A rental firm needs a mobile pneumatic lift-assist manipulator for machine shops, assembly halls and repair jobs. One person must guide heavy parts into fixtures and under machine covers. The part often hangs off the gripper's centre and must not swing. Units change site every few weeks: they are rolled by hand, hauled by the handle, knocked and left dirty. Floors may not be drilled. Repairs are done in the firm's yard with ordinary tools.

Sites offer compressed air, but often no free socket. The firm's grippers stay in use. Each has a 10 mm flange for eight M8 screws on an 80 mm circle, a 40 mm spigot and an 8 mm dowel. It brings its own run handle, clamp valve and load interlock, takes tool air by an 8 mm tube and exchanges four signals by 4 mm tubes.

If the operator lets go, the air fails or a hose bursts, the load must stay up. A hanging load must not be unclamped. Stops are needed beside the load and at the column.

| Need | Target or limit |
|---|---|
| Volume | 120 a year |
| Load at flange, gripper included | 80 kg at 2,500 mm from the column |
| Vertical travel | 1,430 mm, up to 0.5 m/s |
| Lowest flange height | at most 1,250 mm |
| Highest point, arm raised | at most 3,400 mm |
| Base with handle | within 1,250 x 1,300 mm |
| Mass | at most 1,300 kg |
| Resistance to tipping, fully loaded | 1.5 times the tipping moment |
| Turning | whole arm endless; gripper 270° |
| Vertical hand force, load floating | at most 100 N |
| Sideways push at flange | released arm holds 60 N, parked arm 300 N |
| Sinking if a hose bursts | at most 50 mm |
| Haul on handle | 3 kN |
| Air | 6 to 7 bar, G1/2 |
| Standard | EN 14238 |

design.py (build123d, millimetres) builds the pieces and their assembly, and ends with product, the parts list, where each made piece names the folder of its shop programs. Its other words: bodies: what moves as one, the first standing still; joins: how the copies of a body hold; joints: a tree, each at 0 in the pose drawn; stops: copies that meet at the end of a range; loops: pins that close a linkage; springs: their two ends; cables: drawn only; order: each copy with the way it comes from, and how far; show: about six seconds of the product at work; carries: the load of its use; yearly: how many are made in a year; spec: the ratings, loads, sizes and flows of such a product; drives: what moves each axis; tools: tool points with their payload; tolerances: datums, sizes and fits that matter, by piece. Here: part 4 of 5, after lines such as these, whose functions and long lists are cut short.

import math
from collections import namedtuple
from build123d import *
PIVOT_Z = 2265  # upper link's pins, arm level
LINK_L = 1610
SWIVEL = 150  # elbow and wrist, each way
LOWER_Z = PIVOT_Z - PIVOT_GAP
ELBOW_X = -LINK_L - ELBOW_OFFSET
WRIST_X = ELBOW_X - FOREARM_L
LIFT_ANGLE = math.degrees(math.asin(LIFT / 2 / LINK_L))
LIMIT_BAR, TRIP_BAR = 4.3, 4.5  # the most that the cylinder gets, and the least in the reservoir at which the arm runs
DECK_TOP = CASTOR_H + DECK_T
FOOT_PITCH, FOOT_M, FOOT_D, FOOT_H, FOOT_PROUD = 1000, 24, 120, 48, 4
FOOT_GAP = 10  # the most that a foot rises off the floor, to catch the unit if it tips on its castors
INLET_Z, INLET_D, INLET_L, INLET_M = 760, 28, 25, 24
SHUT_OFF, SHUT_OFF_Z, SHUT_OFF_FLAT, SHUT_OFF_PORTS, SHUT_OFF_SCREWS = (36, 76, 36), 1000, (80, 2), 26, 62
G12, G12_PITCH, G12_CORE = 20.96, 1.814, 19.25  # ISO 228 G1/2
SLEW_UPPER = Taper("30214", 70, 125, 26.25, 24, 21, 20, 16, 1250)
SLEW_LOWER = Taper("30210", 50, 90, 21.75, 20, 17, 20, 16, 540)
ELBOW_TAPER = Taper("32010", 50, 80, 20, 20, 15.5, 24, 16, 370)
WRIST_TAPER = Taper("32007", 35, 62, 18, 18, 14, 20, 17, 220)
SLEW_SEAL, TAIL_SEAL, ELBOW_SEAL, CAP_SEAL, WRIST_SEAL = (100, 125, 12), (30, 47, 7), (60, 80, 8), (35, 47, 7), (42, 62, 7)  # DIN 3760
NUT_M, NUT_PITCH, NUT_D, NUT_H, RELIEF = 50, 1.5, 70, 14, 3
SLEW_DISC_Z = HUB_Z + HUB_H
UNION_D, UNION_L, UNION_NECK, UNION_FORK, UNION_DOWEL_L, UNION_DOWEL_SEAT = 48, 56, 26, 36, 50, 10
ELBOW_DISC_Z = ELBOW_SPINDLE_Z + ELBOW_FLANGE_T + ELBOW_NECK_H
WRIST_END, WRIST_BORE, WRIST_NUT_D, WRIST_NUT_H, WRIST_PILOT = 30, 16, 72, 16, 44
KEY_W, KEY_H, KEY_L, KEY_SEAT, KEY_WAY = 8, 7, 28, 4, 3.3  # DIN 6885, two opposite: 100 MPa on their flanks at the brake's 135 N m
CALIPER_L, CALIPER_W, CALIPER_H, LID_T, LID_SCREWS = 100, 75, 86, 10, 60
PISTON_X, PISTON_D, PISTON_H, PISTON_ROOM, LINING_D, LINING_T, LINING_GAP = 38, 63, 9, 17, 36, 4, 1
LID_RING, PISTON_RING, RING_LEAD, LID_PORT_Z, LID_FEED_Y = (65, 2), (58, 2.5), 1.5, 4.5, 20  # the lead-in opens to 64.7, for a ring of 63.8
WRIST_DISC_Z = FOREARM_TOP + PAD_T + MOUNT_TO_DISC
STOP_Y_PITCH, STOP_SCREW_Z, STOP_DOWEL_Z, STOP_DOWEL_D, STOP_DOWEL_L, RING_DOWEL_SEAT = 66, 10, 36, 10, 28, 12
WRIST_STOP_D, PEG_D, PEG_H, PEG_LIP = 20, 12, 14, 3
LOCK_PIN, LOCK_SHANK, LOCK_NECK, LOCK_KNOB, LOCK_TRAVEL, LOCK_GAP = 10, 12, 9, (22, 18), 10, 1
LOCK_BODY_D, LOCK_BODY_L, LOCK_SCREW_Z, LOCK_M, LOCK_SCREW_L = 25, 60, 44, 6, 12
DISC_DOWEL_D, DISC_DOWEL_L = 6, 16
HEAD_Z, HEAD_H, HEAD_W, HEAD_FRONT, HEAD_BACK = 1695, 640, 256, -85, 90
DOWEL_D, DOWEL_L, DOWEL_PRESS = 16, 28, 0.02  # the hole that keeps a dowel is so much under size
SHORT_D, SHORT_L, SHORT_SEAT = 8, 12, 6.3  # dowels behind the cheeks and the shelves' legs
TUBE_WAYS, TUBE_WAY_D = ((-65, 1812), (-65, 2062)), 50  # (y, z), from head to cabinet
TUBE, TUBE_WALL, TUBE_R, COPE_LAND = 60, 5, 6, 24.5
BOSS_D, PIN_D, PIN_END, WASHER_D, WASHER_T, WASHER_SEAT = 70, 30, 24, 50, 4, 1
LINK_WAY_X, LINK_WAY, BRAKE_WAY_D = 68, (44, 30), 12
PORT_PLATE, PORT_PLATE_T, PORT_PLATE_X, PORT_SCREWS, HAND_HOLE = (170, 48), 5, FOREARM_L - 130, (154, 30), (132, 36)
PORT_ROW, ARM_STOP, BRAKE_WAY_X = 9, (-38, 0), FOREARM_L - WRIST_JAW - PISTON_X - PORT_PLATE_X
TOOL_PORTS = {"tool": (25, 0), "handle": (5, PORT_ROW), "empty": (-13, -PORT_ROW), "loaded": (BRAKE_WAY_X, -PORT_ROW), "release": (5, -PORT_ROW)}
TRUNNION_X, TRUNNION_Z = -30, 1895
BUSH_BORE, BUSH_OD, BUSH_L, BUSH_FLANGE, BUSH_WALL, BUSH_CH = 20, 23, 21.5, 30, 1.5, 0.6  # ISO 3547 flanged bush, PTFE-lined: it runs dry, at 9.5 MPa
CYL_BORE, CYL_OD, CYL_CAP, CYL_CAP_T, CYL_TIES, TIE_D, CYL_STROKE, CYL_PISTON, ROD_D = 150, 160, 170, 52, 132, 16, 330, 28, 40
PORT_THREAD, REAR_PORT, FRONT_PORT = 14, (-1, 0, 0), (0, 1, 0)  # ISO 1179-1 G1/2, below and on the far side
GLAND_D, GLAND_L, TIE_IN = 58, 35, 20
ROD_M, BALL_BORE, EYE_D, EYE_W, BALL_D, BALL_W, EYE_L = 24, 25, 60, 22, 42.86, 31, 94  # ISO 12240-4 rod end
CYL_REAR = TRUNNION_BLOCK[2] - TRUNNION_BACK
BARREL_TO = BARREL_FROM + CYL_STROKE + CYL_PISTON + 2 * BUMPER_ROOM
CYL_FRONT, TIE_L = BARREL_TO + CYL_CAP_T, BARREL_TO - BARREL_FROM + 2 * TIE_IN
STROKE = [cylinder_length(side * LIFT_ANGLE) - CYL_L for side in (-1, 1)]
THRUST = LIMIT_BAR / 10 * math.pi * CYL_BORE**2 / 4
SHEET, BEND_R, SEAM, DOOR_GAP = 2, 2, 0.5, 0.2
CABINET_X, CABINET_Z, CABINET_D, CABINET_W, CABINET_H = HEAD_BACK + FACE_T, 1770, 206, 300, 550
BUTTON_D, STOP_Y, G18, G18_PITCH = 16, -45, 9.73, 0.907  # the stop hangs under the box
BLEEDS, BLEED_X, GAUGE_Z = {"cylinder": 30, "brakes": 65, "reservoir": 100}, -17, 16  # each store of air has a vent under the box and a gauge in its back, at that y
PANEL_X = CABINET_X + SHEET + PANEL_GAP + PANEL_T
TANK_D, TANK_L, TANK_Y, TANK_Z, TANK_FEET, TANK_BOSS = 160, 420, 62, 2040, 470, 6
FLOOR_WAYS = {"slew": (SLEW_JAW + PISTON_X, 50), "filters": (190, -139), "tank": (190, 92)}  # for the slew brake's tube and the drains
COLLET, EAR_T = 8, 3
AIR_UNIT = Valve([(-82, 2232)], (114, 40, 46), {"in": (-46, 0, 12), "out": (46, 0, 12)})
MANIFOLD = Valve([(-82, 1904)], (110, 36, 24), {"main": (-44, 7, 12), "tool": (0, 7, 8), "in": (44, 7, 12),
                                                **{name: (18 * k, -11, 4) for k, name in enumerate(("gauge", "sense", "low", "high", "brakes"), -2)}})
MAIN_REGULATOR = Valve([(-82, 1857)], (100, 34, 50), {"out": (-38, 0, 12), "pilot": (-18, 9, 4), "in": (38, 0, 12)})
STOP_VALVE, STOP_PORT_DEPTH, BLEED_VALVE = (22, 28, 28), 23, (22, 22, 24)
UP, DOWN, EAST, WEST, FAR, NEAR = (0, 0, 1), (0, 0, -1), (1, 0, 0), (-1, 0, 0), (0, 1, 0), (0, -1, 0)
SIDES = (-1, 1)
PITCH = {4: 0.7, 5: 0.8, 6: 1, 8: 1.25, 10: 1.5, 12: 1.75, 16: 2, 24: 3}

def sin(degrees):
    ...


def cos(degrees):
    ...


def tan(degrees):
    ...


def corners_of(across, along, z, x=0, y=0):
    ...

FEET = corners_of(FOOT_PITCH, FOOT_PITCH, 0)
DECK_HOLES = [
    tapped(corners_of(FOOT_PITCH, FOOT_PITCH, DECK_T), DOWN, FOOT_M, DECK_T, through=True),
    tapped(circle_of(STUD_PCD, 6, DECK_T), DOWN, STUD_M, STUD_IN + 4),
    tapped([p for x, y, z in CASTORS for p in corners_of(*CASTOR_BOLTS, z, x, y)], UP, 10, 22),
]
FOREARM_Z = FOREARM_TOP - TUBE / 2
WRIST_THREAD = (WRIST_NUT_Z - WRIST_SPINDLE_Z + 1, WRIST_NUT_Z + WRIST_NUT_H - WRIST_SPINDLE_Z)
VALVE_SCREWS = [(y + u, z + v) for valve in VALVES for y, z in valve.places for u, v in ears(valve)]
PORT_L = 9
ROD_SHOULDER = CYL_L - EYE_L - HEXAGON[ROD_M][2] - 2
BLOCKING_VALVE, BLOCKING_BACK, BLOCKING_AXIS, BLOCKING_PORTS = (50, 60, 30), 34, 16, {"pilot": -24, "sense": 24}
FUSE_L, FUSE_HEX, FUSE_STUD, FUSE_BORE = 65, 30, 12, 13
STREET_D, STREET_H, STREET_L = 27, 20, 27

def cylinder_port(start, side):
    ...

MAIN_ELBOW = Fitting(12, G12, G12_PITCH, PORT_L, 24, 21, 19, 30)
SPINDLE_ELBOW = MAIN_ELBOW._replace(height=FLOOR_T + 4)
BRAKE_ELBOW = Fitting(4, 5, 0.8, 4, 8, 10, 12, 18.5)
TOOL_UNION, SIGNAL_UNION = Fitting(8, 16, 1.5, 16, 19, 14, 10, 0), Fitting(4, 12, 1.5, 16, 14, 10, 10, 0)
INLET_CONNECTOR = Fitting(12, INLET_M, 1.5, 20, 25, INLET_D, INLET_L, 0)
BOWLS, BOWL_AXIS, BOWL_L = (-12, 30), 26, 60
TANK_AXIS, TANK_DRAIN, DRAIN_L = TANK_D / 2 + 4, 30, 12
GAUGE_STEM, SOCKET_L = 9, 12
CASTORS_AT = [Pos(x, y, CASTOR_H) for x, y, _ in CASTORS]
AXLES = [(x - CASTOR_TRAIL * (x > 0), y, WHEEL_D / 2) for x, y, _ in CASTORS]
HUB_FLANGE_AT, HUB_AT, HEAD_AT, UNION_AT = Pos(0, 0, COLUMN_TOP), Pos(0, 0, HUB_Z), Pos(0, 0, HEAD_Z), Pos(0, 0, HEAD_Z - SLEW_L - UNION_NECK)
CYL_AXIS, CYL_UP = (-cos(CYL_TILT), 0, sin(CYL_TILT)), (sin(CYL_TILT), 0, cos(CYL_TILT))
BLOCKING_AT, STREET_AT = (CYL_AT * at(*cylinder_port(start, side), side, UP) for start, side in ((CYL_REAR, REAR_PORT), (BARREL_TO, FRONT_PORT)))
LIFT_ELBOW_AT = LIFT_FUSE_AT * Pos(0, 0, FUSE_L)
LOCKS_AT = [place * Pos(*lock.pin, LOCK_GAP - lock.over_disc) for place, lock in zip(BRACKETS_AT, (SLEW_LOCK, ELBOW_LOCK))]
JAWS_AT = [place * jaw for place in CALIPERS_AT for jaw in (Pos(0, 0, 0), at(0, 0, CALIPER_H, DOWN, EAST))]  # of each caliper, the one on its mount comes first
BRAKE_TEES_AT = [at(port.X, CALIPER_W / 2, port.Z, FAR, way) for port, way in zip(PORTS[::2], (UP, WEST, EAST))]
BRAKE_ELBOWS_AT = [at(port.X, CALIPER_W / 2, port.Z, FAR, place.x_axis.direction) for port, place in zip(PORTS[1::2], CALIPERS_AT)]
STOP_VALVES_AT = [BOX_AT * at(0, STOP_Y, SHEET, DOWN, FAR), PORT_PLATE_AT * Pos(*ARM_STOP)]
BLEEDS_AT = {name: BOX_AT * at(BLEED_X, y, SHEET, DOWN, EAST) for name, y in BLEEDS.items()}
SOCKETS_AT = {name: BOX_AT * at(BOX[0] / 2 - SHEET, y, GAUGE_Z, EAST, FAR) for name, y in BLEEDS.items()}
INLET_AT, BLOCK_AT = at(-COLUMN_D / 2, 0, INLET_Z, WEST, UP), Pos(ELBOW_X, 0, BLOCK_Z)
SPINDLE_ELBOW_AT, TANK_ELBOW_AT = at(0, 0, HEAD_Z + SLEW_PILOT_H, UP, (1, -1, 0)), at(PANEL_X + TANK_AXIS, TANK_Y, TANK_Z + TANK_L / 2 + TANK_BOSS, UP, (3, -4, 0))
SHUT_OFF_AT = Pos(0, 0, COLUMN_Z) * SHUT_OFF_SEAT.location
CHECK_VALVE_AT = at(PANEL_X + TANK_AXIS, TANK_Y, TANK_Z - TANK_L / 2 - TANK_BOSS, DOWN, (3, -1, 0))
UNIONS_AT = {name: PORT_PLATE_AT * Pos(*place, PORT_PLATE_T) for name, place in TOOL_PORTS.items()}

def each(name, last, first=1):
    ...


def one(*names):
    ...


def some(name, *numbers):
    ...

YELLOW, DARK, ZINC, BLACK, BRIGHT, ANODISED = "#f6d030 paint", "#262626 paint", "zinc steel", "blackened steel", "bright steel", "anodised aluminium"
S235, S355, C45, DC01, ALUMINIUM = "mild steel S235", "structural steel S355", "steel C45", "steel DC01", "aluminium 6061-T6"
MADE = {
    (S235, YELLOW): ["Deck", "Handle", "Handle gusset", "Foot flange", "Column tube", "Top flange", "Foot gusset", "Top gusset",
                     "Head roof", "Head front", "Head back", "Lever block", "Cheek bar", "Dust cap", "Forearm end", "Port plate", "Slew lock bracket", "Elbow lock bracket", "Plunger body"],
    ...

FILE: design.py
# Screws are class 10.9; those of the forearm, tool flange, pins, discs, stops and calipers go in with medium thread locker, and the rotary union with locking sealant.
STANDARD = {
    BLACK: {"Flange screw": "ISO4762 M10x30", "Hub screw": "ISO4762 M10x50", "Bracket screw": "ISO4762 M8x16", "Floor screw": "ISO4762 M12x50", "Side screw": "ISO4762 M8x25",
            "Face screw": "ISO4762 M6x12", "Cylinder screw": "ISO4762 M12x100", "Guide screw": "ISO4762 M8x80", "Trunnion screw": "ISO4762 M6x16", "Nose screw": "ISO10642 M12x30",
            "Nut screw": "ISO4026 M6x20", "Pad screw": "ISO4762 M5x20", "Door screw": "ISO7380 M4x8", "Castor screw": "ISO4762 M10x25", "Slew bracket screw": "ISO4762 M12x25"},
    ZINC: {"Stud": "ROD M16x100", "Stud washer": "ISO7089 M16", "Stud nut": "ISO4032 M16", "Dome nut": "DIN1587 M16", "Jack screw": "ISO4026 M12x25", "Disc screw": "ISO10642 M6x16",
           "Adjuster screw": "ISO4017 M10x70", "Adjuster nut": "ISO4032 M10", "Elbow pin screw": "ISO4762 M10x20", "Rod nut": "ISO4035 M24x2", "Foot nut": "ISO4035 M24", "Forearm screw": "ISO4762 M10x25",
           "Ring screw": "ISO10642 M6x30", "Elbow stop screw": "ISO4762 M10x25", "Stop screw": "ISO7380 M8x16", "Wrist disc screw": "ISO10642 M5x16", "Lid screw": "ISO10642 M5x20", "Clinch nut": "CLINCH M4",
           "Panel screw": "ISO4762 M8x25", "Valve screw": "ISO4762 M4x8", "Reservoir screw": "ISO4762 M6x10", "Shell screw": "ISO7380 M6x10", "Port screw": "ISO7380 M5x10", "Shut-off screw": "ISO4762 M6x45"},
    "black rubber": {"Lid ring": "ORING {}x{}".format(*LID_RING), "Piston ring": "ORING {}x{}".format(*PISTON_RING)},
}


def thread(male, d, pitch, start, end):
    ends = [[0, 0, z] if isinstance(z, (int, float)) else list(z) for z in (start, end)]
    return {"male": male, "d": d, "pitch": pitch, "from": ends[0], "to": ends[1]}


def bought(name, material, finish, grams, *threads):
    return {"bought": name, "material": material, "finish": finish, "grams": grams, **({"threads": list(threads)} if threads else {})}

def low_head(m, length, finish=BLACK):
    return bought(f"low head cap screw DIN 7984 M{m} x {length}, 10.9", "steel", finish, round(0.006 * m * m * (length + 1.5 * m), 1), thread(True, m, PITCH[m], 0, -length))


def taper(name, bearing):
    sold = f"taper roller bearing {bearing.code}, {bearing.bore} x {bearing.od} x {bearing.width}"
    return {f"{name} {ring}": bought(sold, "bearing steel 100Cr6", "ground steel", round(share * bearing.grams)) for ring, share in (("cup", 0.33), ("cone", 0.67))}


def seal(size, grams):
    return bought("rotary shaft seal {} x {} x {}, type A, nbr".format(*size), "rubber", "black rubber", grams)


def grommet(name, grams):
    return {**bought(name, "rubber", "black rubber", grams), "flexible": True}


def fitting(name, size, grams):
    return bought(name, "brass", "nickel", grams, thread(True, size.m, size.pitch, 0, -size.thread))


def cap_threads(start, face, way, side):
    mouth = cylinder_port(start, side)
    return [*[thread(False, 12, PITCH[12], (x, y, z), (x, y, z + 24 * way)) for x, y, z in corners_of(CYL_TIES, CYL_TIES, face)],
            *[thread(False, TIE_D, PITCH[TIE_D], (x, y, z), (x, y, z - TIE_IN * way)) for x, y, z in corners_of(CYL_TIES, CYL_TIES, face + CYL_CAP_T * way)],
            thread(False, G12, G12_PITCH, mouth, mouth - Vector(side) * PORT_THREAD)]


def side_port(x, z):
    return thread(False, G12, G12_PITCH, (-x, 0, z), (PORT_THREAD - x, 0, z))


CYLINDER = f"low-friction tie-rod air cylinder {CYL_BORE} x {CYL_STROKE}, long rod, elastic end bumpers, ports G1/2, front cap turned 90 degrees, 10 bar, {THRUST:.0f} N at {LIMIT_BAR} bar"
FIXED_CASTOR, SWIVEL_CASTOR = (f"heavy-duty {kind} castor, 125 x 42 nylon, plate 140 x 110, 500 kg" for kind in ("fixed", "swivel"))
FOOT, UNION = "levelling foot M24 x 230, base 120, 2500 kg", "rotary air union G1/2, ball-mounted, with torque fork, 12 mm tube, 10 bar"
NEEDLES, ROD_END = "drawn cup needle bearing HK3024-2RS, 30 x 37 x 24, sealed both sides, greased for life", "female rod end M24 x 2, right-hand, bore 25, 68 kN"
FUSE_THREADS = thread(True, G12, G12_PITCH, 0, -FUSE_STUD), thread(False, G12, G12_PITCH, FUSE_L, FUSE_L - PORT_THREAD)
pieces = {
    **{name: {"folder": name.lower().replace(" ", "_"), "material": material, "finish": finish} for (material, finish), names in MADE.items() for name in names},
    **{name: {"bought": size, "finish": finish} for finish, sizes in STANDARD.items() for name, size in sizes.items()},
    "Lever screw": low_head(8, 16), "Lever block screw": low_head(8, 16), "Cheek screw": low_head(8, 16), "Leg screw": low_head(8, 16), "Pin screw": low_head(6, 16, ZINC),
    # The tool screws' ends stand out 20, long enough for a gripper's 10 mm flange, washers and nuts
    "Tool screw": bought("socket head cap screw DIN 912 M8 x 40, fully threaded, 10.9", "steel", YELLOW, 20, thread(True, 8, PITCH[8], 0, -40)),
    "Dowel": bought(f"hardened dowel pin {DOWEL_D} m6 x {DOWEL_L}, DIN 6325", "bearing steel 100Cr6", BRIGHT, 44),
    "Union dowel": bought(f"hardened dowel pin {SHORT_D} m6 x {UNION_DOWEL_L}, DIN 6325", "bearing steel 100Cr6", BRIGHT, 20),
    "Short dowel": bought(f"hardened dowel pin {SHORT_D} m6 x {SHORT_L}, DIN 6325", "bearing steel 100Cr6", BRIGHT, 5),
    "Disc dowel": bought(f"hardened dowel pin {DISC_DOWEL_D} m6 x {DISC_DOWEL_L}, DIN 6325", "bearing steel 100Cr6", BRIGHT, 4),
    "Stop dowel": bought(f"hardened dowel pin {STOP_DOWEL_D} m6 x {STOP_DOWEL_L}, DIN 6325", "bearing steel 100Cr6", BRIGHT, 17),
    "Circlip": {**bought("bore circlip DIN 472 62 x 2, groove 65 x 2.15", "spring steel", BLACK, 12), "flexible": True},
    "Link grommet": grommet("oval rubber grommet for a 44 x 30 slot, 5 mm wall", 3), "Cabinet grommet": grommet("rubber sleeve grommet 12 x 9, 2 mm wall", 1),
    "Forearm grommet": grommet("rubber sleeve grommet 12 x 9, 5 mm wall", 1), "Elbow grommet": grommet("rubber sleeve grommet 30 x 27, 5 mm wall", 2),
    "Head grommet": grommet("rubber sleeve grommet 50 x 47, 10 mm wall", 5), "Panel grommet": grommet("rubber sleeve grommet 50 x 47, 6 mm wall", 4),
    "Key": bought(f"parallel key DIN 6885 A {KEY_W} x {KEY_H} x {KEY_L}", C45, BRIGHT, 12),
    "Lock nut": bought("self-locking bearing nut M50 x 1.5, 70 x 14", "steel", BLACK, 190, thread(False, NUT_M, NUT_PITCH, 0, NUT_H)),
    **taper("Lower slew", SLEW_LOWER), **taper("Upper slew", SLEW_UPPER), **taper("Elbow", ELBOW_TAPER), **taper("Wrist", WRIST_TAPER),
    "Needle cup": bought(NEEDLES, "case-hardened sheet steel", BRIGHT, 21), "Needle cage": bought(NEEDLES, "bearing steel 100Cr6 needles in a steel cage", BRIGHT, 18),
    "Trunnion bush": bought(f"flanged composite bush {BUSH_BORE} x {BUSH_OD} x {BUSH_L}, flange {BUSH_FLANGE}", "mild steel strip with sintered bronze and PTFE lining", "tin-plated steel", 20),
    "Slew seal": seal(SLEW_SEAL, 95), "Tail seal": seal(TAIL_SEAL, 16), "Elbow seal": seal(ELBOW_SEAL, 39), "Cap seal": seal(CAP_SEAL, 12), "Wrist seal": seal(WRIST_SEAL, 24),
    "Grease nipple": bought("grease nipple M6, DIN 71412 A, straight", "steel", ZINC, 3, thread(True, 6, 1, 0, -5.5)),
    "Fixed castor": bought(FIXED_CASTOR, "steel", "black paint", 1900), "Fixed wheel": bought(FIXED_CASTOR, "PA6", "#1c1c1c plastic", 600),
    "Swivel plate": bought(SWIVEL_CASTOR, "steel", "black paint", 1300), "Swivel fork": bought(SWIVEL_CASTOR, "steel", "black paint", 1200), "Swivel wheel": bought(SWIVEL_CASTOR, "PA6", "#1c1c1c plastic", 600),
    "Foot base": bought(FOOT, "PA6-GF30", "black plastic", 420), "Foot stud": bought(FOOT, "steel", ZINC, 800, thread(True, FOOT_M, PITCH[FOOT_M], FOOT_H, DECK_TOP + FOOT_PROUD)),
    "Cylinder rear cap": bought(CYLINDER, "aluminium", DARK, 3400, *cap_threads(CYL_REAR, CYL_REAR, 1, REAR_PORT)),
    "Cylinder front cap": bought(CYLINDER, "aluminium", DARK, 3300, *cap_threads(BARREL_TO, CYL_FRONT, -1, FRONT_PORT)),
    "Cylinder barrel": bought(CYLINDER, "aluminium", ANODISED, 2500), "Rod gland": bought(CYLINDER, "steel", ZINC, 350),
    "Tie rod": bought(CYLINDER, "steel", ZINC, 660, *[thread(True, TIE_D, PITCH[TIE_D], z, z + TIE_IN) for z in (0, TIE_L - TIE_IN)]),
    "Piston rod": bought(CYLINDER, "chromed steel C45", "chrome", 9300, thread(True, ROD_M, 2, ROD_SHOULDER, ROD_SHOULDER + 52)),
    "Piston bumper": bought(CYLINDER, "TPU", "black rubber", 26),
    "Rod eye": bought(ROD_END, "steel", ZINC, 580, thread(False, ROD_M, 2, -EYE_L, 42 - EYE_L)), "Rod ball": bought(ROD_END, "bearing steel", "chrome", 170),
    "Wrist buffer": bought(f"polyurethane tube spring {WRIST_STOP_D} x {PEG_D} x {PEG_H}, 90 Shore A", "TPU", "black rubber", 3),
    "Plunger screw": bought(f"knurled screw DIN 464 M{LOCK_M} x {LOCK_SCREW_L}, with polyamide locking patch", "stainless steel 303", "stainless steel", 28, thread(True, LOCK_M, PITCH[LOCK_M], 0, -LOCK_SCREW_L)),
    "Piston lining": bought("brake lining disc 36 x 4, moulded, friction 0.45", "phenolic laminate", "#2a2622 plastic", 8),
    "Return spring": bought("crest-to-crest wave spring 46 x 38, free length 16, 11 N/mm", "stainless spring steel 301", BRIGHT, 7),
    "Union housing": bought(UNION, "aluminium", ANODISED, 300), "Union rotor": bought(UNION, "stainless steel", BRIGHT, 240, thread(True, G12, G12_PITCH, UNION_NECK, UNION_NECK + 11)),
    "Main elbow": fitting("push-in elbow G1/2, 12 mm tube, swivelling, 10 bar", MAIN_ELBOW, 61),
    "Spindle elbow": fitting("extended push-in elbow G1/2, 12 mm tube, swivelling, 10 bar", SPINDLE_ELBOW, 105),
    "Brake tee": fitting("push-in delta union M5, two 4 mm tubes, swivelling, 10 bar", BRAKE_ELBOW, 7),
    "Brake elbow": fitting("push-in elbow M5, 4 mm tube, swivelling, 10 bar", BRAKE_ELBOW, 5),
    "Port plug": fitting("flush blanking plug M5, coated with sealant, 10 bar", BRAKE_ELBOW, 0.5),
    "Inlet connector": bought("bulkhead connector M24 x 1.5, G1/2 female to 12 mm tube, 10 bar", "brass", "brass", 120,
                              thread(True, INLET_M, INLET_CONNECTOR.pitch, 0, -INLET_CONNECTOR.thread), thread(False, G12, G12_PITCH, INLET_L, INLET_L - 14)),
    "Check valve": fitting("elbow check valve G1/2, 12 mm tube, 10 bar", MAIN_ELBOW, 75),
    "Tool air port": fitting("self-sealing bulkhead union M16 x 1.5 with check valve, 8 mm tube", TOOL_UNION, 25),
    "Signal port": fitting("bulkhead union M12 x 1.5, 4 mm tube", SIGNAL_UNION, 14),
    "Breather": bought("flat sintered silencer G1/2", "brass", "brass", 30, thread(True, G12, G12_PITCH, 0, -PORT_L)),
    "Lift fuse": bought("in-line hose-break valve G1/2, male and female, shuts either way at 850 l/min, resets by its bleed", "aluminium", ANODISED, 90, *FUSE_THREADS),
    "Vent fuse": bought("in-line excess-flow valve G1/2, male and female, shuts tight outward at 180 l/min, opens when the pressure has gone", "aluminium", ANODISED, 90, *FUSE_THREADS),
    "Street elbow": bought("swivelling street elbow G1/2, male and female, 10 bar", "brass", "nickel", 130, FUSE_THREADS[0], side_port(STREET_L, STREET_H)),
    "Blocking valve": bought("air-piloted banjo blocking valve G1/2, normally shut; cylinder-side gauge port with 0.8 mm orifice; 4 mm tubes", "aluminium", DARK, 230,
                             thread(True, G12, G12_PITCH, 0, -PORT_L), side_port(BLOCKING_BACK, BLOCKING_AXIS)),
    "Air unit": bought("air preparation unit: filter regulator 5 um with gauge, mist separator, automatic drains, 10 bar", "aluminium", "light grey paint", 750),
    "Pilot regulator": bought("precision pilot regulator 0.05 to 7 bar with gauge, 4 mm tube", "aluminium", "light grey paint", 200),
    "Selector valve": bought("5/2 valve, air-piloted both ways, detented, 4 mm tube", "aluminium", ANODISED, 130),
    "Pressure limiter": bought(f"relieving miniature regulator, sealed at {LIMIT_BAR} bar, with outlet throttle, 4 mm tube", "aluminium", ANODISED, 70),
    "Brake valve": bought("3/2 valve, air-piloted, normally open, check valve in its inlet, four outlets, 4 mm tube", "aluminium", ANODISED, 110),
    "Trip valve": bought(f"3/2 pressure threshold valve, spring-shut and venting under {TRIP_BAR} bar, two outlets, 4 mm tube", "aluminium", ANODISED, 80),
    "Release valve": bought("3/2 precision threshold valve, adjustable 1 to 4 bar, shut and venting over its setting, inlet and pilot looped through, 4 mm tube", "aluminium", ANODISED, 110),
    "Manifold": bought("air manifold, 12 mm in, outlets 12, 8 and five of 4 mm", "aluminium", "blue plastic", 200),
    "Main regulator": bought("air-piloted precision regulator with gauge and exhaust silencer, 1500 l/min, 12 mm tube", "aluminium", "light grey paint", 650),
    "Reservoir": bought("air reservoir 7 litres, 11 bar, with foot rail and automatic drain", "steel", "blue paint", 5600,
                        *[thread(False, G12, G12_PITCH, (0, side * (TANK_L / 2 + TANK_BOSS), TANK_AXIS), (0, side * (TANK_L / 2 + TANK_BOSS - 14), TANK_AXIS)) for side in SIDES]),
    **{f"{name} gauge": bought("back-entry pressure gauge 26, 0 to 10 bar, G1/8", "steel", "black paint", 25, thread(True, G18, G18_PITCH, 0, -GAUGE_STEM)) for name in ("Reservoir", "Brake", "Cylinder")},
    "Gauge socket": bought("push-in connector G1/8 female, 4 mm tube, 10 bar", "brass", "nickel", 15, thread(False, G18, G18_PITCH, 0, -GAUGE_STEM)),
    "Shut-off valve": bought("lockable 3/2 shut-off valve, venting, with silencer, rear ports for 12 mm tube, 10 bar", "aluminium", "red paint", 260),
    "Bleed valve": bought("2/2 panel valve, normally shut, soft-seated, venting, with gauge port, 4 mm tube", "PA6", "black plastic", 20, thread(False, BUTTON_D, 1, 0, -12)),
    "Bleed button": bought("push button head 16 mm, spring return", "PA6", "black plastic", 5, thread(True, BUTTON_D, 1, 0, -12)),
    "Dump knob": bought("selector head 16 mm, two positions, latching", "PA6", "black plastic", 6, thread(True, BUTTON_D, 1, 0, -12)),
    "Stop button": bought("mushroom stop head 16 mm, latching", "PA6", "red plastic", 14, thread(True, BUTTON_D, 1, 0, -12)),
    "Stop valve": bought("3/2 panel valve, normally open, 4 mm tube", "PA6", "black plastic", 25, thread(False, BUTTON_D, 1, 0, -12)),
}
pieces["Deck"]["threads"] = [thread(False, holes.tap, holes.pitch, (x, y, z), (x, y, z - holes.thread)) for holes in DECK_HOLES[:2] for x, y, z in holes.points]
pieces["Wrist spindle"]["threads"] = [thread(True, WRIST_END, NUT_PITCH, *WRIST_THREAD)]
pieces["Wrist nut"]["threads"] = [thread(False, WRIST_END, NUT_PITCH, 0, WRIST_NUT_H)]

# ---------------------------------------------------------------- bodies and joints
BRAKES = (("slew", "head", "Slew disc-1"), ("elbow", "elbow", "Elbow disc-1"), ("wrist", "forearm", "Wrist disc-1"))  # name, what carries it, its disc
BRACKET_SCREWS = ("Slew bracket screw", "Bracket screw")
CYLINDER_BODY = one("Cylinder rear cap", "Cylinder barrel", "Cylinder front cap", "Rod gland") + each("Tie rod", 4)
PANEL_VALVES = one("Selector valve", "Pressure limiter", "Brake valve", "Trip valve", "Release valve", "Manifold", "Main regulator") + each("Pilot regulator", 2)
GAUGES = one("Cylinder gauge", "Brake gauge", "Reservoir gauge")


def caliper(k):
    """All of a caliper but its pistons."""
    twice = ("Caliper lid", "Lid ring", "Return spring", "Port plug", "Guide sleeve", "Guide screw")
    return [*[f"{name}-{k}" for name in ("Caliper body", "Brake tee", "Brake elbow")], *[copy for name in twice for copy in some(name, 2 * k - 1, 2 * k)], *each("Lid screw", 8 * k, 8 * k - 7)]


def parking_lock(k, bracket):
    return [bracket, f"Plunger body-{k}", f"Plunger screw-{k}", *each(BRACKET_SCREWS[k - 1], 2)]


# Rollers and needle cages creep round between two bodies, and each is listed with one of them
bodies = {
    "frame": ["Deck-1"],
    "head": [*one("Slew spindle", "Lower slew cone", "Upper slew cone", "Lock nut", "Union rotor", "Spindle elbow", "Head floor", "Near head side", "Far head side", "Head roof", "Head front", "Head back",
                  "Shelf leg", "Slew shelf", "Cabinet shell", "Cabinet roof", "Cabinet floor", "Button box", "Cabinet door", "Valve panel", "Air unit", "Reservoir", "Main elbow", "Check valve",
                  "Bleed button", "Stop button", "Stop valve"),
             *GAUGES, *each("Gauge socket", 3), *each("Bleed valve", 3), *each("Dump knob", 2), *each("Head grommet", 2), *each("Panel grommet", 2),
             *PANEL_VALVES, *each("Floor screw", 8), *each("Dowel", 8), *each("Short dowel", 8, 7), *each("Side screw", 12), *each("Face screw", 16), *each("Pivot plate", 2),
             *each("Adjuster block", 4), *each("Adjuster screw", 4), *each("Adjuster nut", 4), *each("Needle cage", 4), *each("Head pin", 2), *each("Pin cap", 4),
             *each("Pin screw", 4), *each("Pin cap", 10, 7), *each("Pin screw", 10, 7), *each("Trunnion cap", 2), *each("Trunnion screw", 8), *each("Leg screw", 2), *caliper(1), *parking_lock(1, "Slew lock bracket-1"),
             *each("Clinch nut", 6), *each("Cabinet grommet", 3), *each("Shell screw", 4), *each("Door screw", 6), *each("Panel spacer", 4), *each("Panel screw", 4), *each("Valve screw", len(VALVE_SCREWS)), *each("Reservoir screw", 2)],
    "upper link": [*one("Upper link tube", "Head boss", "Elbow boss", "Near lever", "Far lever", "Lever block", "Rod pin", "Rod ball"), *each("Link doubler", 2), *each("Lever doubler", 2), *each("Lever screw", 4),
                   *each("Lever block screw", 8), *some("Needle cup", 1, 2, 5, 6), *some("Thrust washer", 1, 2, 5, 6), *each("Rod spacer", 2), *some("Pin cap", 5, 6), *some("Pin screw", 5, 6)],
    "lower link": ["Lower link tube-1", "Head boss-2", "Elbow boss-2", *some("Needle cup", 3, 4, 7, 8), *some("Thrust washer", 3, 4, 7, 8), *each("Link grommet", 2)],
    "barrel": [*CYLINDER_BODY, *one("Trunnion block", "Nose plate", "Blocking valve", "Breather", "Lift fuse", "Vent fuse", "Street elbow"), "Main elbow-2",
               *each("Trunnion bush", 2), *each("Cylinder screw", 4), *each("Nose screw", 2)],
    "rod": [*one("Piston rod", "Rod nut", "Rod eye"), *each("Piston bumper", 2)],
    "elbow": [*one("Near cheek", "Far cheek", "Cheek bar", "Cheek roller", "Elbow block", "Elbow seal", "Dust cap", "Cap seal", "Elbow shelf", "Elbow stop", "Elbow buffer"), "Shelf leg-2",
              *each("Elbow stop screw", 2), *each("Stop dowel", 5, 4), *each("Cheek screw", 10), *each("Short dowel", 6), *each("Elbow cup", 2), *each("Elbow pin", 2),
              *each("Elbow pin cap", 4), *each("Elbow pin screw", 4), *each("Needle cage", 8, 5), *some("Leg screw", 3, 4), *caliper(2), *parking_lock(2, "Elbow lock bracket-1")],
    "forearm": [*one("Forearm tube", "Forearm flange", "Forearm end", "Wrist sleeve", "Elbow spindle", "Elbow disc", "Stop ring", "Port plate", "Tool air port", "Caliper pad"), "Lock nut-2", "Stop button-2", "Stop valve-2",
                *each("Signal port", 4), *each("Port screw", 4), *each("Forearm doubler", 2), *each("Forearm rib", 2), *each("Elbow cone", 2), *each("Forearm screw", 12), *each("Ring screw", 6),
                *each("Stop dowel", 3), *each("Wrist cup", 2), *each("Circlip", 2), *one("Forearm grommet", "Elbow grommet"), *each("Wrist seal", 2), *each("Pad screw", 4), *caliper(3)],
    "wrist": [*one("Wrist spindle", "Disc hub", "Wrist disc", "Wrist nut", "Nut screw", "Tool plate", "Wrist stop", "Wrist buffer", "Stop screw"), *each("Key", 2),
              *each("Wrist cone", 2), *each("Wrist disc screw", 4), *each("Tool screw", 8)],
}
LIFT_RANGE = [-round(LIFT_ANGLE, 2), round(LIFT_ANGLE, 2)]
# The three swivels are turned by hand, and held by their air brakes once the hand lets go
joints = [
    {"name": "slew", "type": "hinge", "on": "frame", "moves": "head", "at": [0, 0, SLEW_DISC_Z], "axis": UP, "holds_by": "hand"},
    {"name": "lift", "type": "hinge", "on": "head", "moves": "upper link", "at": [0, 0, PIVOT_Z], "axis": FAR, "range": LIFT_RANGE},
    {"name": "lower link", "type": "hinge", "on": "head", "moves": "lower link", "at": [0, 0, LOWER_Z], "axis": FAR},
    {"name": "level", "type": "hinge", "on": "upper link", "moves": "elbow", "at": [-LINK_L, 0, PIVOT_Z], "axis": FAR},
    {"name": "trunnion", "type": "hinge", "on": "head", "moves": "barrel", "at": [TRUNNION_X, 0, TRUNNION_Z], "axis": FAR},
    {"name": "stroke", "type": "slide", "on": "barrel", "moves": "rod", "at": [TRUNNION_X, 0, TRUNNION_Z], "axis": CYL_AXIS, "range": [round(s, 1) for s in STROKE]},
    {"name": "elbow", "type": "hinge", "on": "elbow", "moves": "forearm", "at": [ELBOW_X, 0, ELBOW_DISC_Z], "axis": UP, "range": [-SWIVEL, SWIVEL], "holds_by": "hand"},
    {"name": "wrist", "type": "hinge", "on": "forearm", "moves": "wrist", "at": [WRIST_X, 0, WRIST_DISC_Z], "axis": UP, "range": [-SWIVEL, SWIVEL], "holds_by": "hand"},
]
stops = [
    {"joint": "lift", "at": LIFT_RANGE[0], "between": ["Piston bumper-1", "Cylinder rear cap-1"]}, {"joint": "lift", "at": LIFT_RANGE[1], "between": ["Piston bumper-2", "Cylinder front cap-1"]},
    *[{"joint": "elbow", "at": side * SWIVEL, "between": ["Stop ring-1", "Elbow buffer-1"]} for side in SIDES],
    *[{"joint": "wrist", "at": side * SWIVEL, "between": ["Wrist buffer-1", "Caliper body-3"]} for side in SIDES],
]
springs, BRAKE_JOINTS = [], []
for k, place in enumerate(JAWS_AT, 1):
    name, carrier, disc = BRAKES[(k - 1) // 2]
    piston, brake = f"{name} piston {2 - k % 2}", f"{name} brake {2 - k % 2}"
    bodies[piston] = [f"{piece}-{k}" for piece in ("Brake piston", "Piston ring", "Piston lining")]
    seat = [(place * Pos(PISTON_X, 0, LID_T + z)).position for z in (PISTON_ROOM, PISTON_H)]
    joints.append({"name": brake, "type": "slide", "on": carrier, "moves": piston, "at": seat[1], "axis": place.z_axis.direction, "range": [0, LINING_GAP], "holds_by": "load"})
    stops += [{"joint": brake, "at": 0, "between": [f"Brake piston-{k}", f"Caliper lid-{k}"]}, {"joint": brake, "at": LINING_GAP, "between": [f"Piston lining-{k}", disc]}]
    springs.append({"copy": f"Return spring-{k}", "from": [carrier, seat[0]], "to": [piston, seat[1]]})
    BRAKE_JOINTS.append(brake)
# Before the hose is unplugged, each parking pin is let down into a hole of its disc.
for k, ((name, carrier, _), place) in enumerate(zip(BRAKES, LOCKS_AT), 1):
    bodies[f"{name} pin"] = [f"Plunger pin-{k}"]
    joints.append({"name": f"{name} lock", "type": "slide", "on": carrier, "moves": f"{name} pin", "at": place.position, "axis": DOWN, "range": [0, LOCK_TRAVEL], "holds_by": [f"Plunger screw-{k}", f"Plunger pin-{k}"]})
    stops += [{"joint": f"{name} lock", "at": end, "between": [f"Plunger pin-{k}", f"Plunger {piece}-{k}"]} for end, piece in ((0, "screw"), (LOCK_TRAVEL, "body"))]
for k in (1, 2):
    bodies.update({f"front wheel {k}": [f"Fixed wheel-{k}"], f"fork {k}": [f"Swivel fork-{k}"], f"rear wheel {k}": [f"Swivel wheel-{k}"]})
    joints += [{"name": f"front wheel {k}", "type": "hinge", "on": "frame", "moves": f"front wheel {k}", "at": AXLES[k - 1], "axis": FAR},
               {"name": f"castor swivel {k}", "type": "hinge", "on": "frame", "moves": f"fork {k}", "at": CASTORS_AT[k + 1].position, "axis": UP},
               {"name": f"rear wheel {k}", "type": "hinge", "on": f"fork {k}", "moves": f"rear wheel {k}", "at": AXLES[k + 1], "axis": FAR}]
FOOT_TURN = 360 * FOOT_GAP / PITCH[FOOT_M]  # up from the floor, until its nuts meet the deck; each foot also screws 40 further down, and so jacks the deck level
for k, foot in enumerate(FEET, 1):
    bodies[f"foot {k}"] = [f"Foot base-{k}", f"Foot stud-{k}", *some("Foot nut", 2 * k - 1, 2 * k)]  # the base swivels on its stud and stays still on the floor
    joints.append({"name": f"foot {k}", "type": "screw", "on": "frame", "moves": f"foot {k}", "at": foot, "axis": UP, "pitch": PITCH[FOOT_M], "range": [0, FOOT_TURN]})
    stops.append({"joint": f"foot {k}", "at": FOOT_TURN, "between": [f"Foot nut-{2 * k - 1}", "Deck-1"]})


def joined(how, piece, *others):
    return [[other, piece, how] for other in others]


# Welds are MAG fillets, and TIG on the cabinet; their beads are not drawn
joins = [
    *joined("weld", "Deck-1", "Handle-1", *each("Handle gusset", 2)), *joined("weld", "Handle-1", *each("Handle gusset", 2)),
    *joined("weld", "Column tube-1", *one("Foot flange", "Top flange"), *each("Foot gusset", 6), *each("Top gusset", 6)),
    *joined("weld", "Foot flange-1", *each("Foot gusset", 6)), *joined("weld", "Top flange-1", *each("Top gusset", 6)),
    *joined("weld", "Upper link tube-1", "Head boss-1", "Elbow boss-1", *each("Link doubler", 2), *each("Lever doubler", 2)), *joined("weld", "Lower link tube-1", "Head boss-2", "Elbow boss-2"),
    ["Near lever-1", "Lever doubler-1", "weld"], ["Far lever-1", "Lever doubler-2", "weld"], ["Plunger body-1", "Slew lock bracket-1", "weld"], ["Plunger body-2", "Elbow lock bracket-1", "weld"],
    *joined("weld", "Forearm tube-1", *one("Forearm flange", "Forearm end", "Wrist sleeve"), *each("Forearm doubler", 2)), *joined("weld", "Forearm flange-1", *each("Forearm rib", 2)),
    *[[f"Forearm rib-{k}", f"Forearm doubler-{k}", "weld"] for k in (1, 2)], ["Slew shelf-1", "Shelf leg-1", "weld"], ["Elbow shelf-1", "Shelf leg-2", "weld"],
    *joined("weld", "Cabinet shell-1", "Cabinet roof-1", "Cabinet floor-1"), ["Button box-1", "Cabinet floor-1", "weld"], *joined("weld", "Valve panel-1", *each("Panel spacer", 4)),
    *joined("press", "Slew hub-1", *one("Lower slew cup", "Upper slew cup", "Slew seal")), *joined("press", "Hub flange-1", *one("Tail seal", "Union dowel")),
    *joined("press", "Slew spindle-1", *one("Lower slew cone", "Upper slew cone")), *joined("press", "Elbow spindle-1", *each("Elbow cone", 2)), *joined("press", "Wrist spindle-1", *each("Wrist cone", 2)),
    *joined("press", "Elbow block-1", *each("Elbow cup", 2), "Elbow seal-1", "Dust cap-1"), ["Cap seal-1", "Dust cap-1", "press"],
    *joined("press", "Wrist sleeve-1", *each("Wrist cup", 2), *each("Wrist seal", 2)),
    *[[f"{name}-{k + 1}", f"{'Head' if k < 4 else 'Elbow'} boss-{k // 2 % 2 + 1}", how] for name, how in (("Needle cup", "press"), ("Thrust washer", "glue")) for k in range(8)],
    *joined("press", "Head floor-1", *each("Dowel", 8)), *joined("press", "Elbow block-1", *each("Short dowel", 6)), *joined("press", "Head back-1", *each("Short dowel", 8, 7)),
    *joined("press", "Trunnion block-1", *each("Trunnion bush", 2)), *joined("press", "Rod ball-1", *each("Rod spacer", 2)), *joined("press", "Cabinet shell-1", *each("Clinch nut", 6)),
    *joined("press", "Elbow spindle-1", *each("Stop dowel", 3)), *joined("press", "Elbow block-1", *each("Stop dowel", 5, 4)), ["Elbow buffer-1", "Elbow stop-1", "glue"],
    *joined("press", "Slew hub-1", *each("Disc dowel", 6)), *joined("snap", "Wrist sleeve-1", *each("Circlip", 2)),
    *[[f"Piston lining-{k}", f"Brake piston-{k}", "glue"] for k in range(1, 7)], *joined("glue", "Piston rod-1", *each("Piston bumper", 2)),
]


# ---------------------------------------------------------------- order of assembly
def put(copies, way=None, travel=0):
    return {"put": [copies] if isinstance(copies, str) else copies, **({"from": way, "travel": travel} if way else {})}


def group(name, *steps):
    return {"group": name, "steps": list(steps)}


def both_sides(name, travel, first=1, count=1):
    """The near copies from the near side, then the far ones from the far side."""
    return [put(each(name, first + count - 1, first), NEAR, travel), put(each(name, first + 2 * count - 1, first + count), FAR, travel)]


def bearing(name, k=1):
    return [f"{name} cup-{k}", f"{name} cone-{k}"]


def needles(*pivots):
    """The bearings of those bosses, each with its thrust washer."""
    return [step for k in pivots for n, way in ((2 * k - 1, NEAR), (2 * k, FAR)) for step in (put([f"Needle cup-{n}", f"Needle cage-{n}"], way, 30), put(f"Thrust washer-{n}", way, 10))]


def caliper_steps(k):
    jaws, fitting_of = [], {2 * k - 1: f"Brake tee-{k}", 2 * k: f"Brake elbow-{k}"}
    for n, fitting_copy in fitting_of.items():
        inward = JAWS_AT[n - 1].z_axis.direction
        yield group(f"piston {n}", put(f"Brake piston-{n}"), put(f"Piston ring-{n}", -inward, 15), put(f"Piston lining-{n}", inward, 10))
        yield group(f"lid {n}", put(f"Caliper lid-{n}"), put(f"Lid ring-{n}", inward, 10), put(fitting_copy, FAR, 10), put(f"Port plug-{n}", NEAR, 10))
        jaws += [put(f"Return spring-{n}", -inward, 30), put(f"@piston {n}", -inward, 40), put(f"@lid {n}", -inward, 10), put(each("Lid screw", 4 * n, 4 * n - 3), -inward, 25)]
    yield group(f"caliper {k}", put(f"Caliper body-{k}"), *jaws)


def clamp_caliper(k, way):
    return [put(some("Guide sleeve", 2 * k - 1, 2 * k), way, 95), put(some("Guide screw", 2 * k - 1, 2 * k), way, 105)]


def hung_caliper(k, shelf_name, way):
    return [*caliper_steps(k),
            group(f"brake {k}", put(f"Shelf leg-{k}"), put(shelf_name, way, 20), put(f"@caliper {k}", DOWN, 20), *clamp_caliper(k, DOWN)),
            put(f"@brake {k}", way, 90), put(some("Leg screw", 2 * k - 1, 2 * k), way, 25)]


def lock_steps(k, bracket):
    return [group(f"lock {k}", put(bracket), put(f"Plunger body-{k}", UP, 30), put(f"Plunger pin-{k}", UP, 70), put(f"Plunger screw-{k}", FAR, 15)),
            put(f"@lock {k}", FAR, 20), put(each(BRACKET_SCREWS[k - 1], 2), FAR, 30)]


AROUND = [(cos(30 + 60 * k), sin(30 + 60 * k), 0) for k in range(6)]
BACKWARD, CYL_DOWN = -Vector(CYL_AXIS), -Vector(CYL_UP)
order = [
    put("Deck-1"), put("Handle-1", UP, 50), put(each("Handle gusset", 2), WEST, 30),
    *[put([f"Fixed castor-{k}", f"Fixed wheel-{k}"], DOWN, 20) for k in (1, 2)], *[put([f"Swivel plate-{k}", f"Swivel fork-{k}", f"Swivel wheel-{k}"], DOWN, 20) for k in (1, 2)],
    put(each("Castor screw", 16), DOWN, 200), *[step for k in range(1, 5)
      for step in (group(f"foot {k}", put([f"Foot base-{k}", f"Foot stud-{k}"]), put(f"Foot nut-{2 * k}", UP, 130), put(f"Foot nut-{2 * k - 1}", UP, 130)), put(f"@foot {k}", DOWN, 100))],
    group("column", put("Foot flange-1"), put("Column tube-1", UP, 20), put("Top flange-1", UP, 20),
          *[put(f"{name} gusset-{k}", way, 90) for name in ("Foot", "Top") for k, way in enumerate(AROUND, 1)]),
    put(each("Stud", 6), UP, 40), put("@column", UP, 90), put(each("Jack screw", 6), UP, 30), put(each("Stud washer", 6), UP, 60), put(each("Stud nut", 6), UP, 60), put(each("Dome nut", 6), UP, 30),

    group("hub flange", put("Hub flange-1"), put("Tail seal-1", UP, 40), put("Union dowel-1", DOWN, 15)),
    group("slew unit", put("Slew hub-1"), put("Grease nipple-1", FAR, 15), put(bearing("Upper slew"), UP, 50), put("Slew seal-1", UP, 20),
          put(each("Disc dowel", 6), UP, 20), put("Slew disc-1", UP, 10), put(each("Disc screw", 6), UP, 20),
          put("Slew spindle-1", UP, 200), put(bearing("Lower slew"), DOWN, 65), put("Lock nut-1", DOWN, 40), put("@hub flange", DOWN, 40), put(each("Hub screw", 8), DOWN, 55),
          put(one("Union housing", "Union rotor"), DOWN, 25), put("Spindle elbow-1", UP, 15)),
    put("@slew unit", UP, 100), put(each("Flange screw", 6), UP, 280), put("Inlet connector-1", WEST, 110), put("Shut-off valve-1", FAR, 100), put(each("Shut-off screw", 2), FAR, 110),

    group("floor", put("Head floor-1"), *both_sides("Dowel", 20, count=4)),
    put("@floor", UP, 65), put(each("Floor screw", 8), UP, 70),
    *[step for name, way, inside, k in (("Near", NEAR, FAR, 1), ("Far", FAR, NEAR, 3))
      for step in (group(f"{name} side", put(f"{name} head side-1"), put(some("Adjuster block", k, k + 1), way, 25), put(some("Pin cap", k + 6, k + 7), inside, 10), put(some("Pin screw", k + 6, k + 7), inside, 25)),
                   put(f"@{name} side", way, 20))],
    *both_sides("Side screw", 40, count=3), put("Head front-1", WEST, 10), put(each("Face screw", 8), WEST, 25),
    group("lower link", put("Lower link tube-1"), put("Head boss-2", EAST, 30), put("Elbow boss-2", WEST, 30), *needles(2, 4),
          put("Link grommet-1", DOWN, 15), put("Link grommet-2", UP, 15)),
    group("upper link", put("Upper link tube-1"), put("Head boss-1", EAST, 30), put("Elbow boss-1", WEST, 30), *both_sides("Link doubler", 20), *both_sides("Lever doubler", 20),
          put("Near lever-1", NEAR, 20), put("Far lever-1", FAR, 20), *both_sides("Lever screw", 20, count=2), *needles(1, 3)),
    put("@lower link", UP, 250), put("Head pin-2", NEAR, 290),
    put("@upper link", UP, 400), put("Head pin-1", NEAR, 290),
    *both_sides("Pivot plate", 30), *both_sides("Pin cap", 15), *both_sides("Pin cap", 15, 3), *both_sides("Pin screw", 25), *both_sides("Pin screw", 25, 3),
    *[put(some(name, *numbers), way, 75) for name in ("Adjuster nut", "Adjuster screw") for numbers, way in (((1, 3), WEST), ((2, 4), EAST))],
    put("Head roof-1", UP, 30), *both_sides("Side screw", 40, 7, 3), *lock_steps(1, "Slew lock bracket-1"),

    group("blocking valve", put("Blocking valve-1"), put("Lift fuse-1", BACKWARD, 25), put("Main elbow-2", BACKWARD, 15)),
    group("cylinder", put([*CYLINDER_BODY, "Piston rod-1", *each("Piston bumper", 2)]), put("Trunnion block-1", BACKWARD, 20), put(each("Cylinder screw", 4), BACKWARD, 110), *both_sides("Trunnion bush", 30), put("Nose plate-1", CYL_UP, 60),
          put(each("Nose screw", 2), CYL_AXIS, 35), put("@blocking valve", CYL_DOWN, 30), put("Street elbow-1", FAR, 20), put("Vent fuse-1", BACKWARD, 20), put("Breather-1", BACKWARD, 15),
          put("Rod nut-1", CYL_AXIS, 60), put(one("Rod eye", "Rod ball"), CYL_AXIS, 50), *both_sides("Rod spacer", 20)),
    {"put": ["@cylinder"], "path": [Vector(CYL_AXIS) * 220, [0, 0, -120], [0, -700, 0]]},
    *both_sides("Trunnion cap", 70), *both_sides("Trunnion screw", 25, count=4), put("Rod pin-1", NEAR, 100),
    *both_sides("Pin cap", 15, 5), *both_sides("Pin screw", 25, 5), put("Lever block-1", WEST, 120), *both_sides("Lever block screw", 25, count=4),
    group("back", put("Head back-1"), put(each("Short dowel", 8, 7), EAST, 15), put(each("Head grommet", 2), WEST, 20)),
    put("@back", EAST, 10), put(each("Face screw", 16, 9), EAST, 25), *hung_caliper(1, "Slew shelf-1", EAST),

    put(each("Elbow pin", 2), NEAR, 120), put("Far cheek-1", FAR, 20), put("Cheek bar-1", NEAR, 110), put("Cheek roller-1", NEAR, 110),
    group("tool flange", put("Wrist spindle-1"), put("Tool plate-1", DOWN, 10), put(each("Tool screw", 8), UP, 35)),
    group("wrist stop", put("Wrist stop-1"), put("Wrist buffer-1", UP, 20)),
    group("wrist disc", put("Disc hub-1"), put("Wrist disc-1", UP, 10), put(each("Wrist disc screw", 4), UP, 20), put("@wrist stop", DOWN, 10), put("Stop screw-1", UP, 20)),
    group("elbow stop", put("Elbow stop-1"), put("Elbow buffer-1", DOWN, 20)),
    group("dust cap", put("Dust cap-1"), put("Cap seal-1", UP, 15)),
    group("port plate", put("Port plate-1"), put(["Tool air port-1", *each("Signal port", 4)], FAR, 25), put("Forearm grommet-1", FAR, 15), put("Stop valve-2", NEAR, 10), put("Stop button-2", FAR, 20)),
    # Taper roller bearings come apart: both cups are pressed in with the block on the anvil, and the upper cone follows on the spindle.
    group("elbow block", put("Elbow block-1"), *both_sides("Short dowel", 15, count=2), put(some("Short dowel", 5, 6), WEST, 15),
          put("Elbow cup-2", UP, 30), put(bearing("Elbow"), DOWN, 40), put("Elbow seal-1", DOWN, 15),
          put(each("Stop dowel", 5, 4), EAST, 20), put("@elbow stop", EAST, 20), put(each("Elbow stop screw", 2), EAST, 40)),
    *caliper_steps(3),

    group("forearm", put("Forearm tube-1"), put("Wrist sleeve-1", WEST, 30), *both_sides("Forearm doubler", 20), put("Forearm end-1", EAST, 10), put("Forearm flange-1", UP, 10), *both_sides("Forearm rib", 60),
          put("Caliper pad-1", UP, 10), put(each("Pad screw", 4), UP, 25),
          put("Elbow grommet-1", UP, 30), put("Circlip-1", DOWN, 40), put("Circlip-2", UP, 40), put(bearing("Wrist"), DOWN, 35), put("Wrist seal-1", DOWN, 15), put("@tool flange", DOWN, 160), put(bearing("Wrist", 2), UP, 70),
          *[{"put": [f"Key-{k}"], "path": [[side * (KEY_SEAT + 1), 0, 0], [0, 0, 50]]} for k, side in enumerate(SIDES, 1)],
          put("Wrist seal-2", UP, 50), put("@wrist disc", UP, 55), put("Wrist nut-1", UP, 25), put("Nut screw-1", FAR, 25),
          put("@caliper 3", EAST, 110), *clamp_caliper(3, UP),
          put("Elbow spindle-1", UP, 10), put(each("Forearm screw", 12), UP, 30), put(each("Stop dowel", 3), UP, 20), put("Elbow disc-1", UP, 170), put("Stop ring-1", UP, 170), put(each("Ring screw", 6), UP, 35),
          put("@elbow block", UP, 155),  # a sleeve through the upper cup presses the lower cone home by its inner ring
          put("Elbow cone-2", UP, 55), put("Lock nut-2", UP, 35), put("@dust cap", UP, 35)),
    put("@forearm", NEAR, 250), put("Near cheek-1", NEAR, 20), *both_sides("Cheek screw", 25, count=4), *both_sides("Cheek screw", 25, 9),
    *both_sides("Elbow pin cap", 15), *both_sides("Elbow pin cap", 15, 3), *both_sides("Elbow pin screw", 25), *both_sides("Elbow pin screw", 25, 3), *hung_caliper(2, "Elbow shelf-1", WEST),
    *lock_steps(2, "Elbow lock bracket-1"),

    group("cabinet", put("Cabinet shell-1"), put("Cabinet roof-1", UP, 10), put("Cabinet floor-1", DOWN, 10), put("Button box-1", DOWN, 10), put(each("Clinch nut", 3), FAR, 10), put(each("Clinch nut", 6, 4), NEAR, 10),
          put("Stop valve-1", UP, 45), put("Stop button-1", DOWN, 20), put(each("Bleed valve", 3), UP, 45), put(["Bleed button-1", *each("Dump knob", 2)], DOWN, 20),
          {"put": each("Gauge socket", 3), "path": [[-15, 0, 0], [0, 0, 45], [80, 0, 0]]}, put(GAUGES, EAST, 15), put(each("Cabinet grommet", 3), DOWN, 50)),
    group("panel", put("Valve panel-1"), put(each("Panel spacer", 4), WEST, 10), put(each("Panel grommet", 2), EAST, 15), put(PANEL_VALVES, EAST, 20), put(each("Valve screw", len(VALVE_SCREWS), 3), EAST, 70),
          put("Air unit-1", EAST, 70), put(each("Valve screw", 2), EAST, 70), put("Reservoir-1", EAST, 20), put(each("Reservoir screw", 2), EAST, 15),
          put("Main elbow-1", UP, 15), put("Check valve-1", DOWN, 15)),
    put("@cabinet", EAST, 120), put(each("Shell screw", 4), EAST, 20), put("@panel", EAST, 210), put(each("Panel screw", 4), EAST, 30),
    put("@port plate", FAR, 35), put(each("Port screw", 4), FAR, 15),  # once the tubes are pulled through and plugged in
    put("Cabinet door-1", EAST, 45), *both_sides("Door screw", 15, count=3),
]


# ---------------------------------------------------------------- air tubes
def air_tube(d, finish, *stretches):
    """A tube through corners, each stretch a body and its points, bent to 3.2 diameters at every corner."""
    corners = [(body, Vector(point)) for body, *points in stretches for point in points]
    ways = [(b - a).normalized() for (_, a), (_, b) in zip(corners, corners[1:])]
    through = [[*corners[0], ways[0]]]
    for (body, point), into, out in zip(corners[1:], ways, ways[1:]):
        reach = 3.2 * d * tan(into.get_angle(out) / 2)
        start = point - into * reach
        through += [[body, start, into]] * (reach > 0.5 and (start - through[-1][1]).length > 3) + [[body, point + out * reach, out]]
    return {"d": d, "finish": finish, "through": through + [[*corners[-1], ways[-1]]]}


def port(valve, name, k=0):
    (y, z), (u, v, _) = valve.places[k], valve.ports[name]
    return (PANEL_X + valve.size[2] + COLLET / 2, y + u, z + v)


def mouth(place, size, out=0):
    return (place * Pos(size.reach - COLLET / 2 + out, 0, size.height)).position


def loop(start, x, end):
    """From one port out toward the door as far as x, across, and back to the other."""
    return [start, (x, *start[1:]), (x, *end[1:]), end]


def stop_port(k, side, out=0):
    """side is 1 at a stop valve's inlet and -1 at its outlet."""
    return (STOP_VALVES_AT[k] * Pos(side * ((STOP_VALVE[0] + COLLET) / 2 + out), PORT_ROW, -STOP_PORT_DEPTH)).position


def to_box(start, x, corner, end):
    """From a port out to x, and down by a corner to a port in the button box."""
    return [start, (x, *start[1:]), corner + Vector(0, 0, 60), corner, end]


def to_bleed(name, *corners):
    """Through those corners, then level to a vent in the button box."""
    end = (BLEEDS_AT[name] * Pos(0, 0, -BLEED_VALVE[2] - COLLET / 2)).position
    return [*corners, (end.X, end.Y, corners[-1][2]), end]


def in_way(k, u, v):
    y, z = TUBE_WAYS[k]
    return (HEAD_BACK - 10, y + u, z + v)


def to_cylinder(way, x, top, *ends):
    """From the lower way up the head at x, over in a free arch, and down the back of the trunnion block, close to the axis that it rocks on."""
    foot = Vector(ends[0])
    return [("head", (x, *way[1:]), (x, way[1], top)), ("barrel", foot + Vector(CYL_UP) * (top - foot.Z), *ends)]


def blocking(name):
    """From behind the trunnion block into a small port of the blocking valve."""
    return [(BLOCKING_AT * Pos(-BLOCKING_BACK - out, BLOCKING_PORTS[name], BLOCKING_AXIS)).position for out in (FUSE_L + MAIN_ELBOW.height, COLLET / 2)]


# Each tube keeps its lane along the arm: across, and over the bundle's middle
LANES = {"tool": (-7, 0), "loaded": (-0.5, -2.5), "wrist": (-0.5, 2.5), "release": (4, -2.5), "handle": (4, 2.5), "empty": (8.5, -2.5), "elbow": (8.5, 2.5)}
BELLY_Z, OVER_BOSS, ARCH_Z = LOWER_Z - 120, LOWER_Z + BOSS_D / 2 + 9, LOWER_Z + 76


def arm_way(name):
    lane, up = LANES[name]
    return in_way(1, 1.6 * lane, 1.6 * up)


def along_arm(name):
    """Through a hanging loop in the head into the lower link, along it, and out between the elbow's lower boss and the roller."""
    (lane, up), (_, y, z) = LANES[name], arm_way(name)
    return [("head", (66 - up, y, z), (26 - up, y + 25, BELLY_Z + up), (up - 62, 1.2 * lane, BELLY_Z + up)),
            ("lower link", (up - LINK_WAY_X - 2, lane, LOWER_Z + up), (up / 3 + 110 - LINK_L, lane, LOWER_Z + up), (up / 3 + 47 - LINK_L, lane, OVER_BOSS - 3 + up)),
            ("elbow", (up / 3 - 16 - LINK_L, lane, OVER_BOSS + up))]


def along_forearm(name, y, z):
    """Over a free arch, down the elbow's spindle, and along the forearm to y and z."""
    lane, up = LANES[name]
    return [("elbow", (up / 3 - 45 - LINK_L, lane, ARCH_Z + up), (ELBOW_X - up, lane, ARCH_Z + up)),
            ("forearm", (ELBOW_X - up, lane, FOREARM_Z + up), (ELBOW_X - 100, lane, FOREARM_Z + up), (ELBOW_X - 500, y, FOREARM_Z + z))]


def to_plate(name, y, across, up, end=TUBE / 2 - 7):
    """Along the arm, and across the forearm to a place on the port plate."""
    x, z = ELBOW_X - PORT_PLATE_X - across, FOREARM_Z + up
    return [*along_arm(name), *along_forearm(name, y, up), ("forearm", (x, y, z), (x, end, z))]


def drain(u, lane):
    """From under a bowl of the air unit, along the near wall and out through the floor."""
    (y, z), (x_out, y_out) = AIR_UNIT.places[0], FLOOR_WAYS["filters"]
    x, low = PANEL_X + BOWL_AXIS, z - AIR_UNIT.size[1] / 2 - BOWL_L - COLLET / 2
    return [(x, y + u, low), (x, y + u, low - 30 - 3 * lane), (x_out, y_out + lane, low - 45 - 3 * lane), (x_out, y_out + lane, CABINET_Z - 2)]


MAIN, PILOT, EXPOSED = "black rubber", "blue plastic", "light grey plastic"
INLET, UNION_PORT = (INLET_AT * Pos(0, 0, COLLET / 2 - INLET_CONNECTOR.thread)).position, UNION_AT.position.Z - UNION_L - COLLET / 2
SPINDLE_TOP, TANK_INLET, TANK_OUTLET = mouth(SPINDLE_ELBOW_AT, SPINDLE_ELBOW), mouth(CHECK_VALVE_AT, MAIN_ELBOW), mouth(TANK_ELBOW_AT, MAIN_ELBOW)
SLEW_PORT, ELBOW_PORT, WRIST_PORT = (mouth(place * Rot(0, 0, turned), BRAKE_ELBOW) for place, turned in zip(BRAKE_TEES_AT, (0, 90, 90)))
BRAKE_LINKS = [(mouth(tee * Rot(0, 0, turned), BRAKE_ELBOW), mouth(elbow, BRAKE_ELBOW), elbow.x_axis.direction * 30) for tee, elbow, turned in zip(BRAKE_TEES_AT, BRAKE_ELBOWS_AT, (90, 0, 0))]
GAUGE_LINKS = [[(place * Pos((BLEED_VALVE[0] + COLLET) / 2, 0, SHEET - GAUGE_Z)).position, (SOCKETS_AT[name] * Pos(0, 0, -SOCKET_L - COLLET / 2)).position] for name, place in BLEEDS_AT.items()]
SHUT_OFF_IN, SHUT_OFF_OUT = ((SHUT_OFF_AT * Pos(0, side * SHUT_OFF_PORTS / 2, -COLLET / 2)).position for side in SIDES)
HANDLE_PORT = (UNIONS_AT["handle"] * Pos(0, 0, COLLET / 2 - SIGNAL_UNION.thread)).position
DRAIN_PORT = Vector(PANEL_X + TANK_AXIS, TANK_Y + TANK_DRAIN, TANK_Z - TANK_L / 2 - DRAIN_L - COLLET / 2)
SUPPLY_WAY, LIFT_WAY, BLOCK_WAY, SENSE_WAY = in_way(0, -6, -13), in_way(0, 7, -2), in_way(0, 20, -3), in_way(0, 17, 8)
COLUMN_COIL = [(55 * sin(90 * k), -55 * cos(90 * k), SHUT_OFF_Z + 80 + 30 * k) for k in range(6)]  # slack, to lift the slew unit off
# Supply: shop air at 6 to 7 bar, about 600 l/min while lifting; nothing is electric.
#   inlet > shut-off valve on the column > rotary union > slew spindle > air unit > check valve > reservoir > manifold (12 mm)
#   lift:    manifold > main regulator > lift fuse > blocking valve > rear chamber (12 mm); the front chamber breathes through the vent fuse
#            both fuses are open up to 0.7 m/s; if the hose bursts the load sinks less than 40 mm
#            if a load slips from the closed gripper both shut, and the trapped air ends the jump within 500 mm; the vent fuse stays tight until the cylinder is eased
#   pilots:  manifold > two pilot regulators (empty 2 bar, 80 kg 3.9 bar) > selector > limiter > main regulator (4 mm)
#   run:     gripper's handle > stop valve on the forearm > stop valve under the cabinet > trip valve > pilots of the blocking valve and the brake valve (4 mm)
#            the arm is free only while the handle is held; letting go, either stop, or a reservoir under 4.5 bar shuts the cylinder in and closes the brakes
#            so after an air failure the reservoir gives two lifts of 250 mm, the load is locked while it still floats, and nothing starts by itself when the air is back
#   release: run signal > release valve > port plate (4 mm), the only air that can shift the gripper's valve to open
#            the release valve feels the rear chamber behind the blocking valve, and is set 0.15 bar over the empty arm's pressure
#            so a stopped, let-go or still charged arm cannot unclamp; what is left at release is 60 N, which lifts the tool by less than 100 mm at 0.2 m/s
#   brakes:  manifold > check valve in the brake valve > both pistons of three calipers (4 mm); they stay on after an air failure, and the parking pins hold for longer
#   tool:    manifold > check valve in the port plate (8 mm); it keeps the grip after a stop or an air failure
#   vents:   rear chamber, brakes and reservoir > a bleed valve and a gauge each, in the box under the cabinet, away from the arm (4 mm)
#            the button lets the arm down at about 20 mm/s through the blocking valve's orifice, also with the air gone
#            lock-out: padlock the shut-off valve, which vents union and bowls; let the arm down, drop the parking pins, turn both dump knobs, and see three gauges at 0
#   drains:  both bowls and the reservoir > out through the cabinet's floor (4 mm)
# The handle's valve, the detented clamp valve, and the interlock that gives "loaded" only with a part gripped and "empty" only with it set down, come with the gripper
# The tubes are tied at each grommet and flex between them. To the cylinder 300 mm span 136 at most, in the head 260 span 193, and at the elbow 204 span 179.
cables = [
    air_tube(12, MAIN, ("frame", INLET, (45, 0, INLET_Z), (0, -45, SHUT_OFF_IN.Z), SHUT_OFF_IN)),
    air_tube(12, MAIN, ("frame", SHUT_OFF_OUT, (0, 0, SHUT_OFF_OUT.Z), *COLUMN_COIL, (0, 0, UNION_PORT - 60), (0, 0, UNION_PORT))),
    air_tube(12, MAIN, ("head", SPINDLE_TOP, (36, -36, SPINDLE_TOP.Z), (62, *SUPPLY_WAY[1:]), *loop(SUPPLY_WAY, 270, port(AIR_UNIT, "in"))[1:])),
    air_tube(12, MAIN, ("head", port(AIR_UNIT, "out"), (295, *port(AIR_UNIT, "out")[1:]), mouth(CHECK_VALVE_AT, MAIN_ELBOW, 75), TANK_INLET)),
    air_tube(12, MAIN, ("head", TANK_OUTLET, (256, -14, TANK_OUTLET.Z), (256, -14, 2020), (260, *port(MANIFOLD, "in")[1:]), port(MANIFOLD, "in"))),
    air_tube(12, MAIN, ("head", *loop(port(MANIFOLD, "main"), 240, port(MAIN_REGULATOR, "in")))),
    air_tube(12, MAIN, ("head", *loop(port(MAIN_REGULATOR, "out"), 295, LIFT_WAY)[:-1]), *to_cylinder(LIFT_WAY, 56, 1935, mouth(LIFT_ELBOW_AT, MAIN_ELBOW))),
    air_tube(8, MAIN, ("head", *loop(port(MANIFOLD, "tool"), 215, arm_way("tool"))[:-1]), *to_plate("tool", -14, *TOOL_PORTS["tool"])),
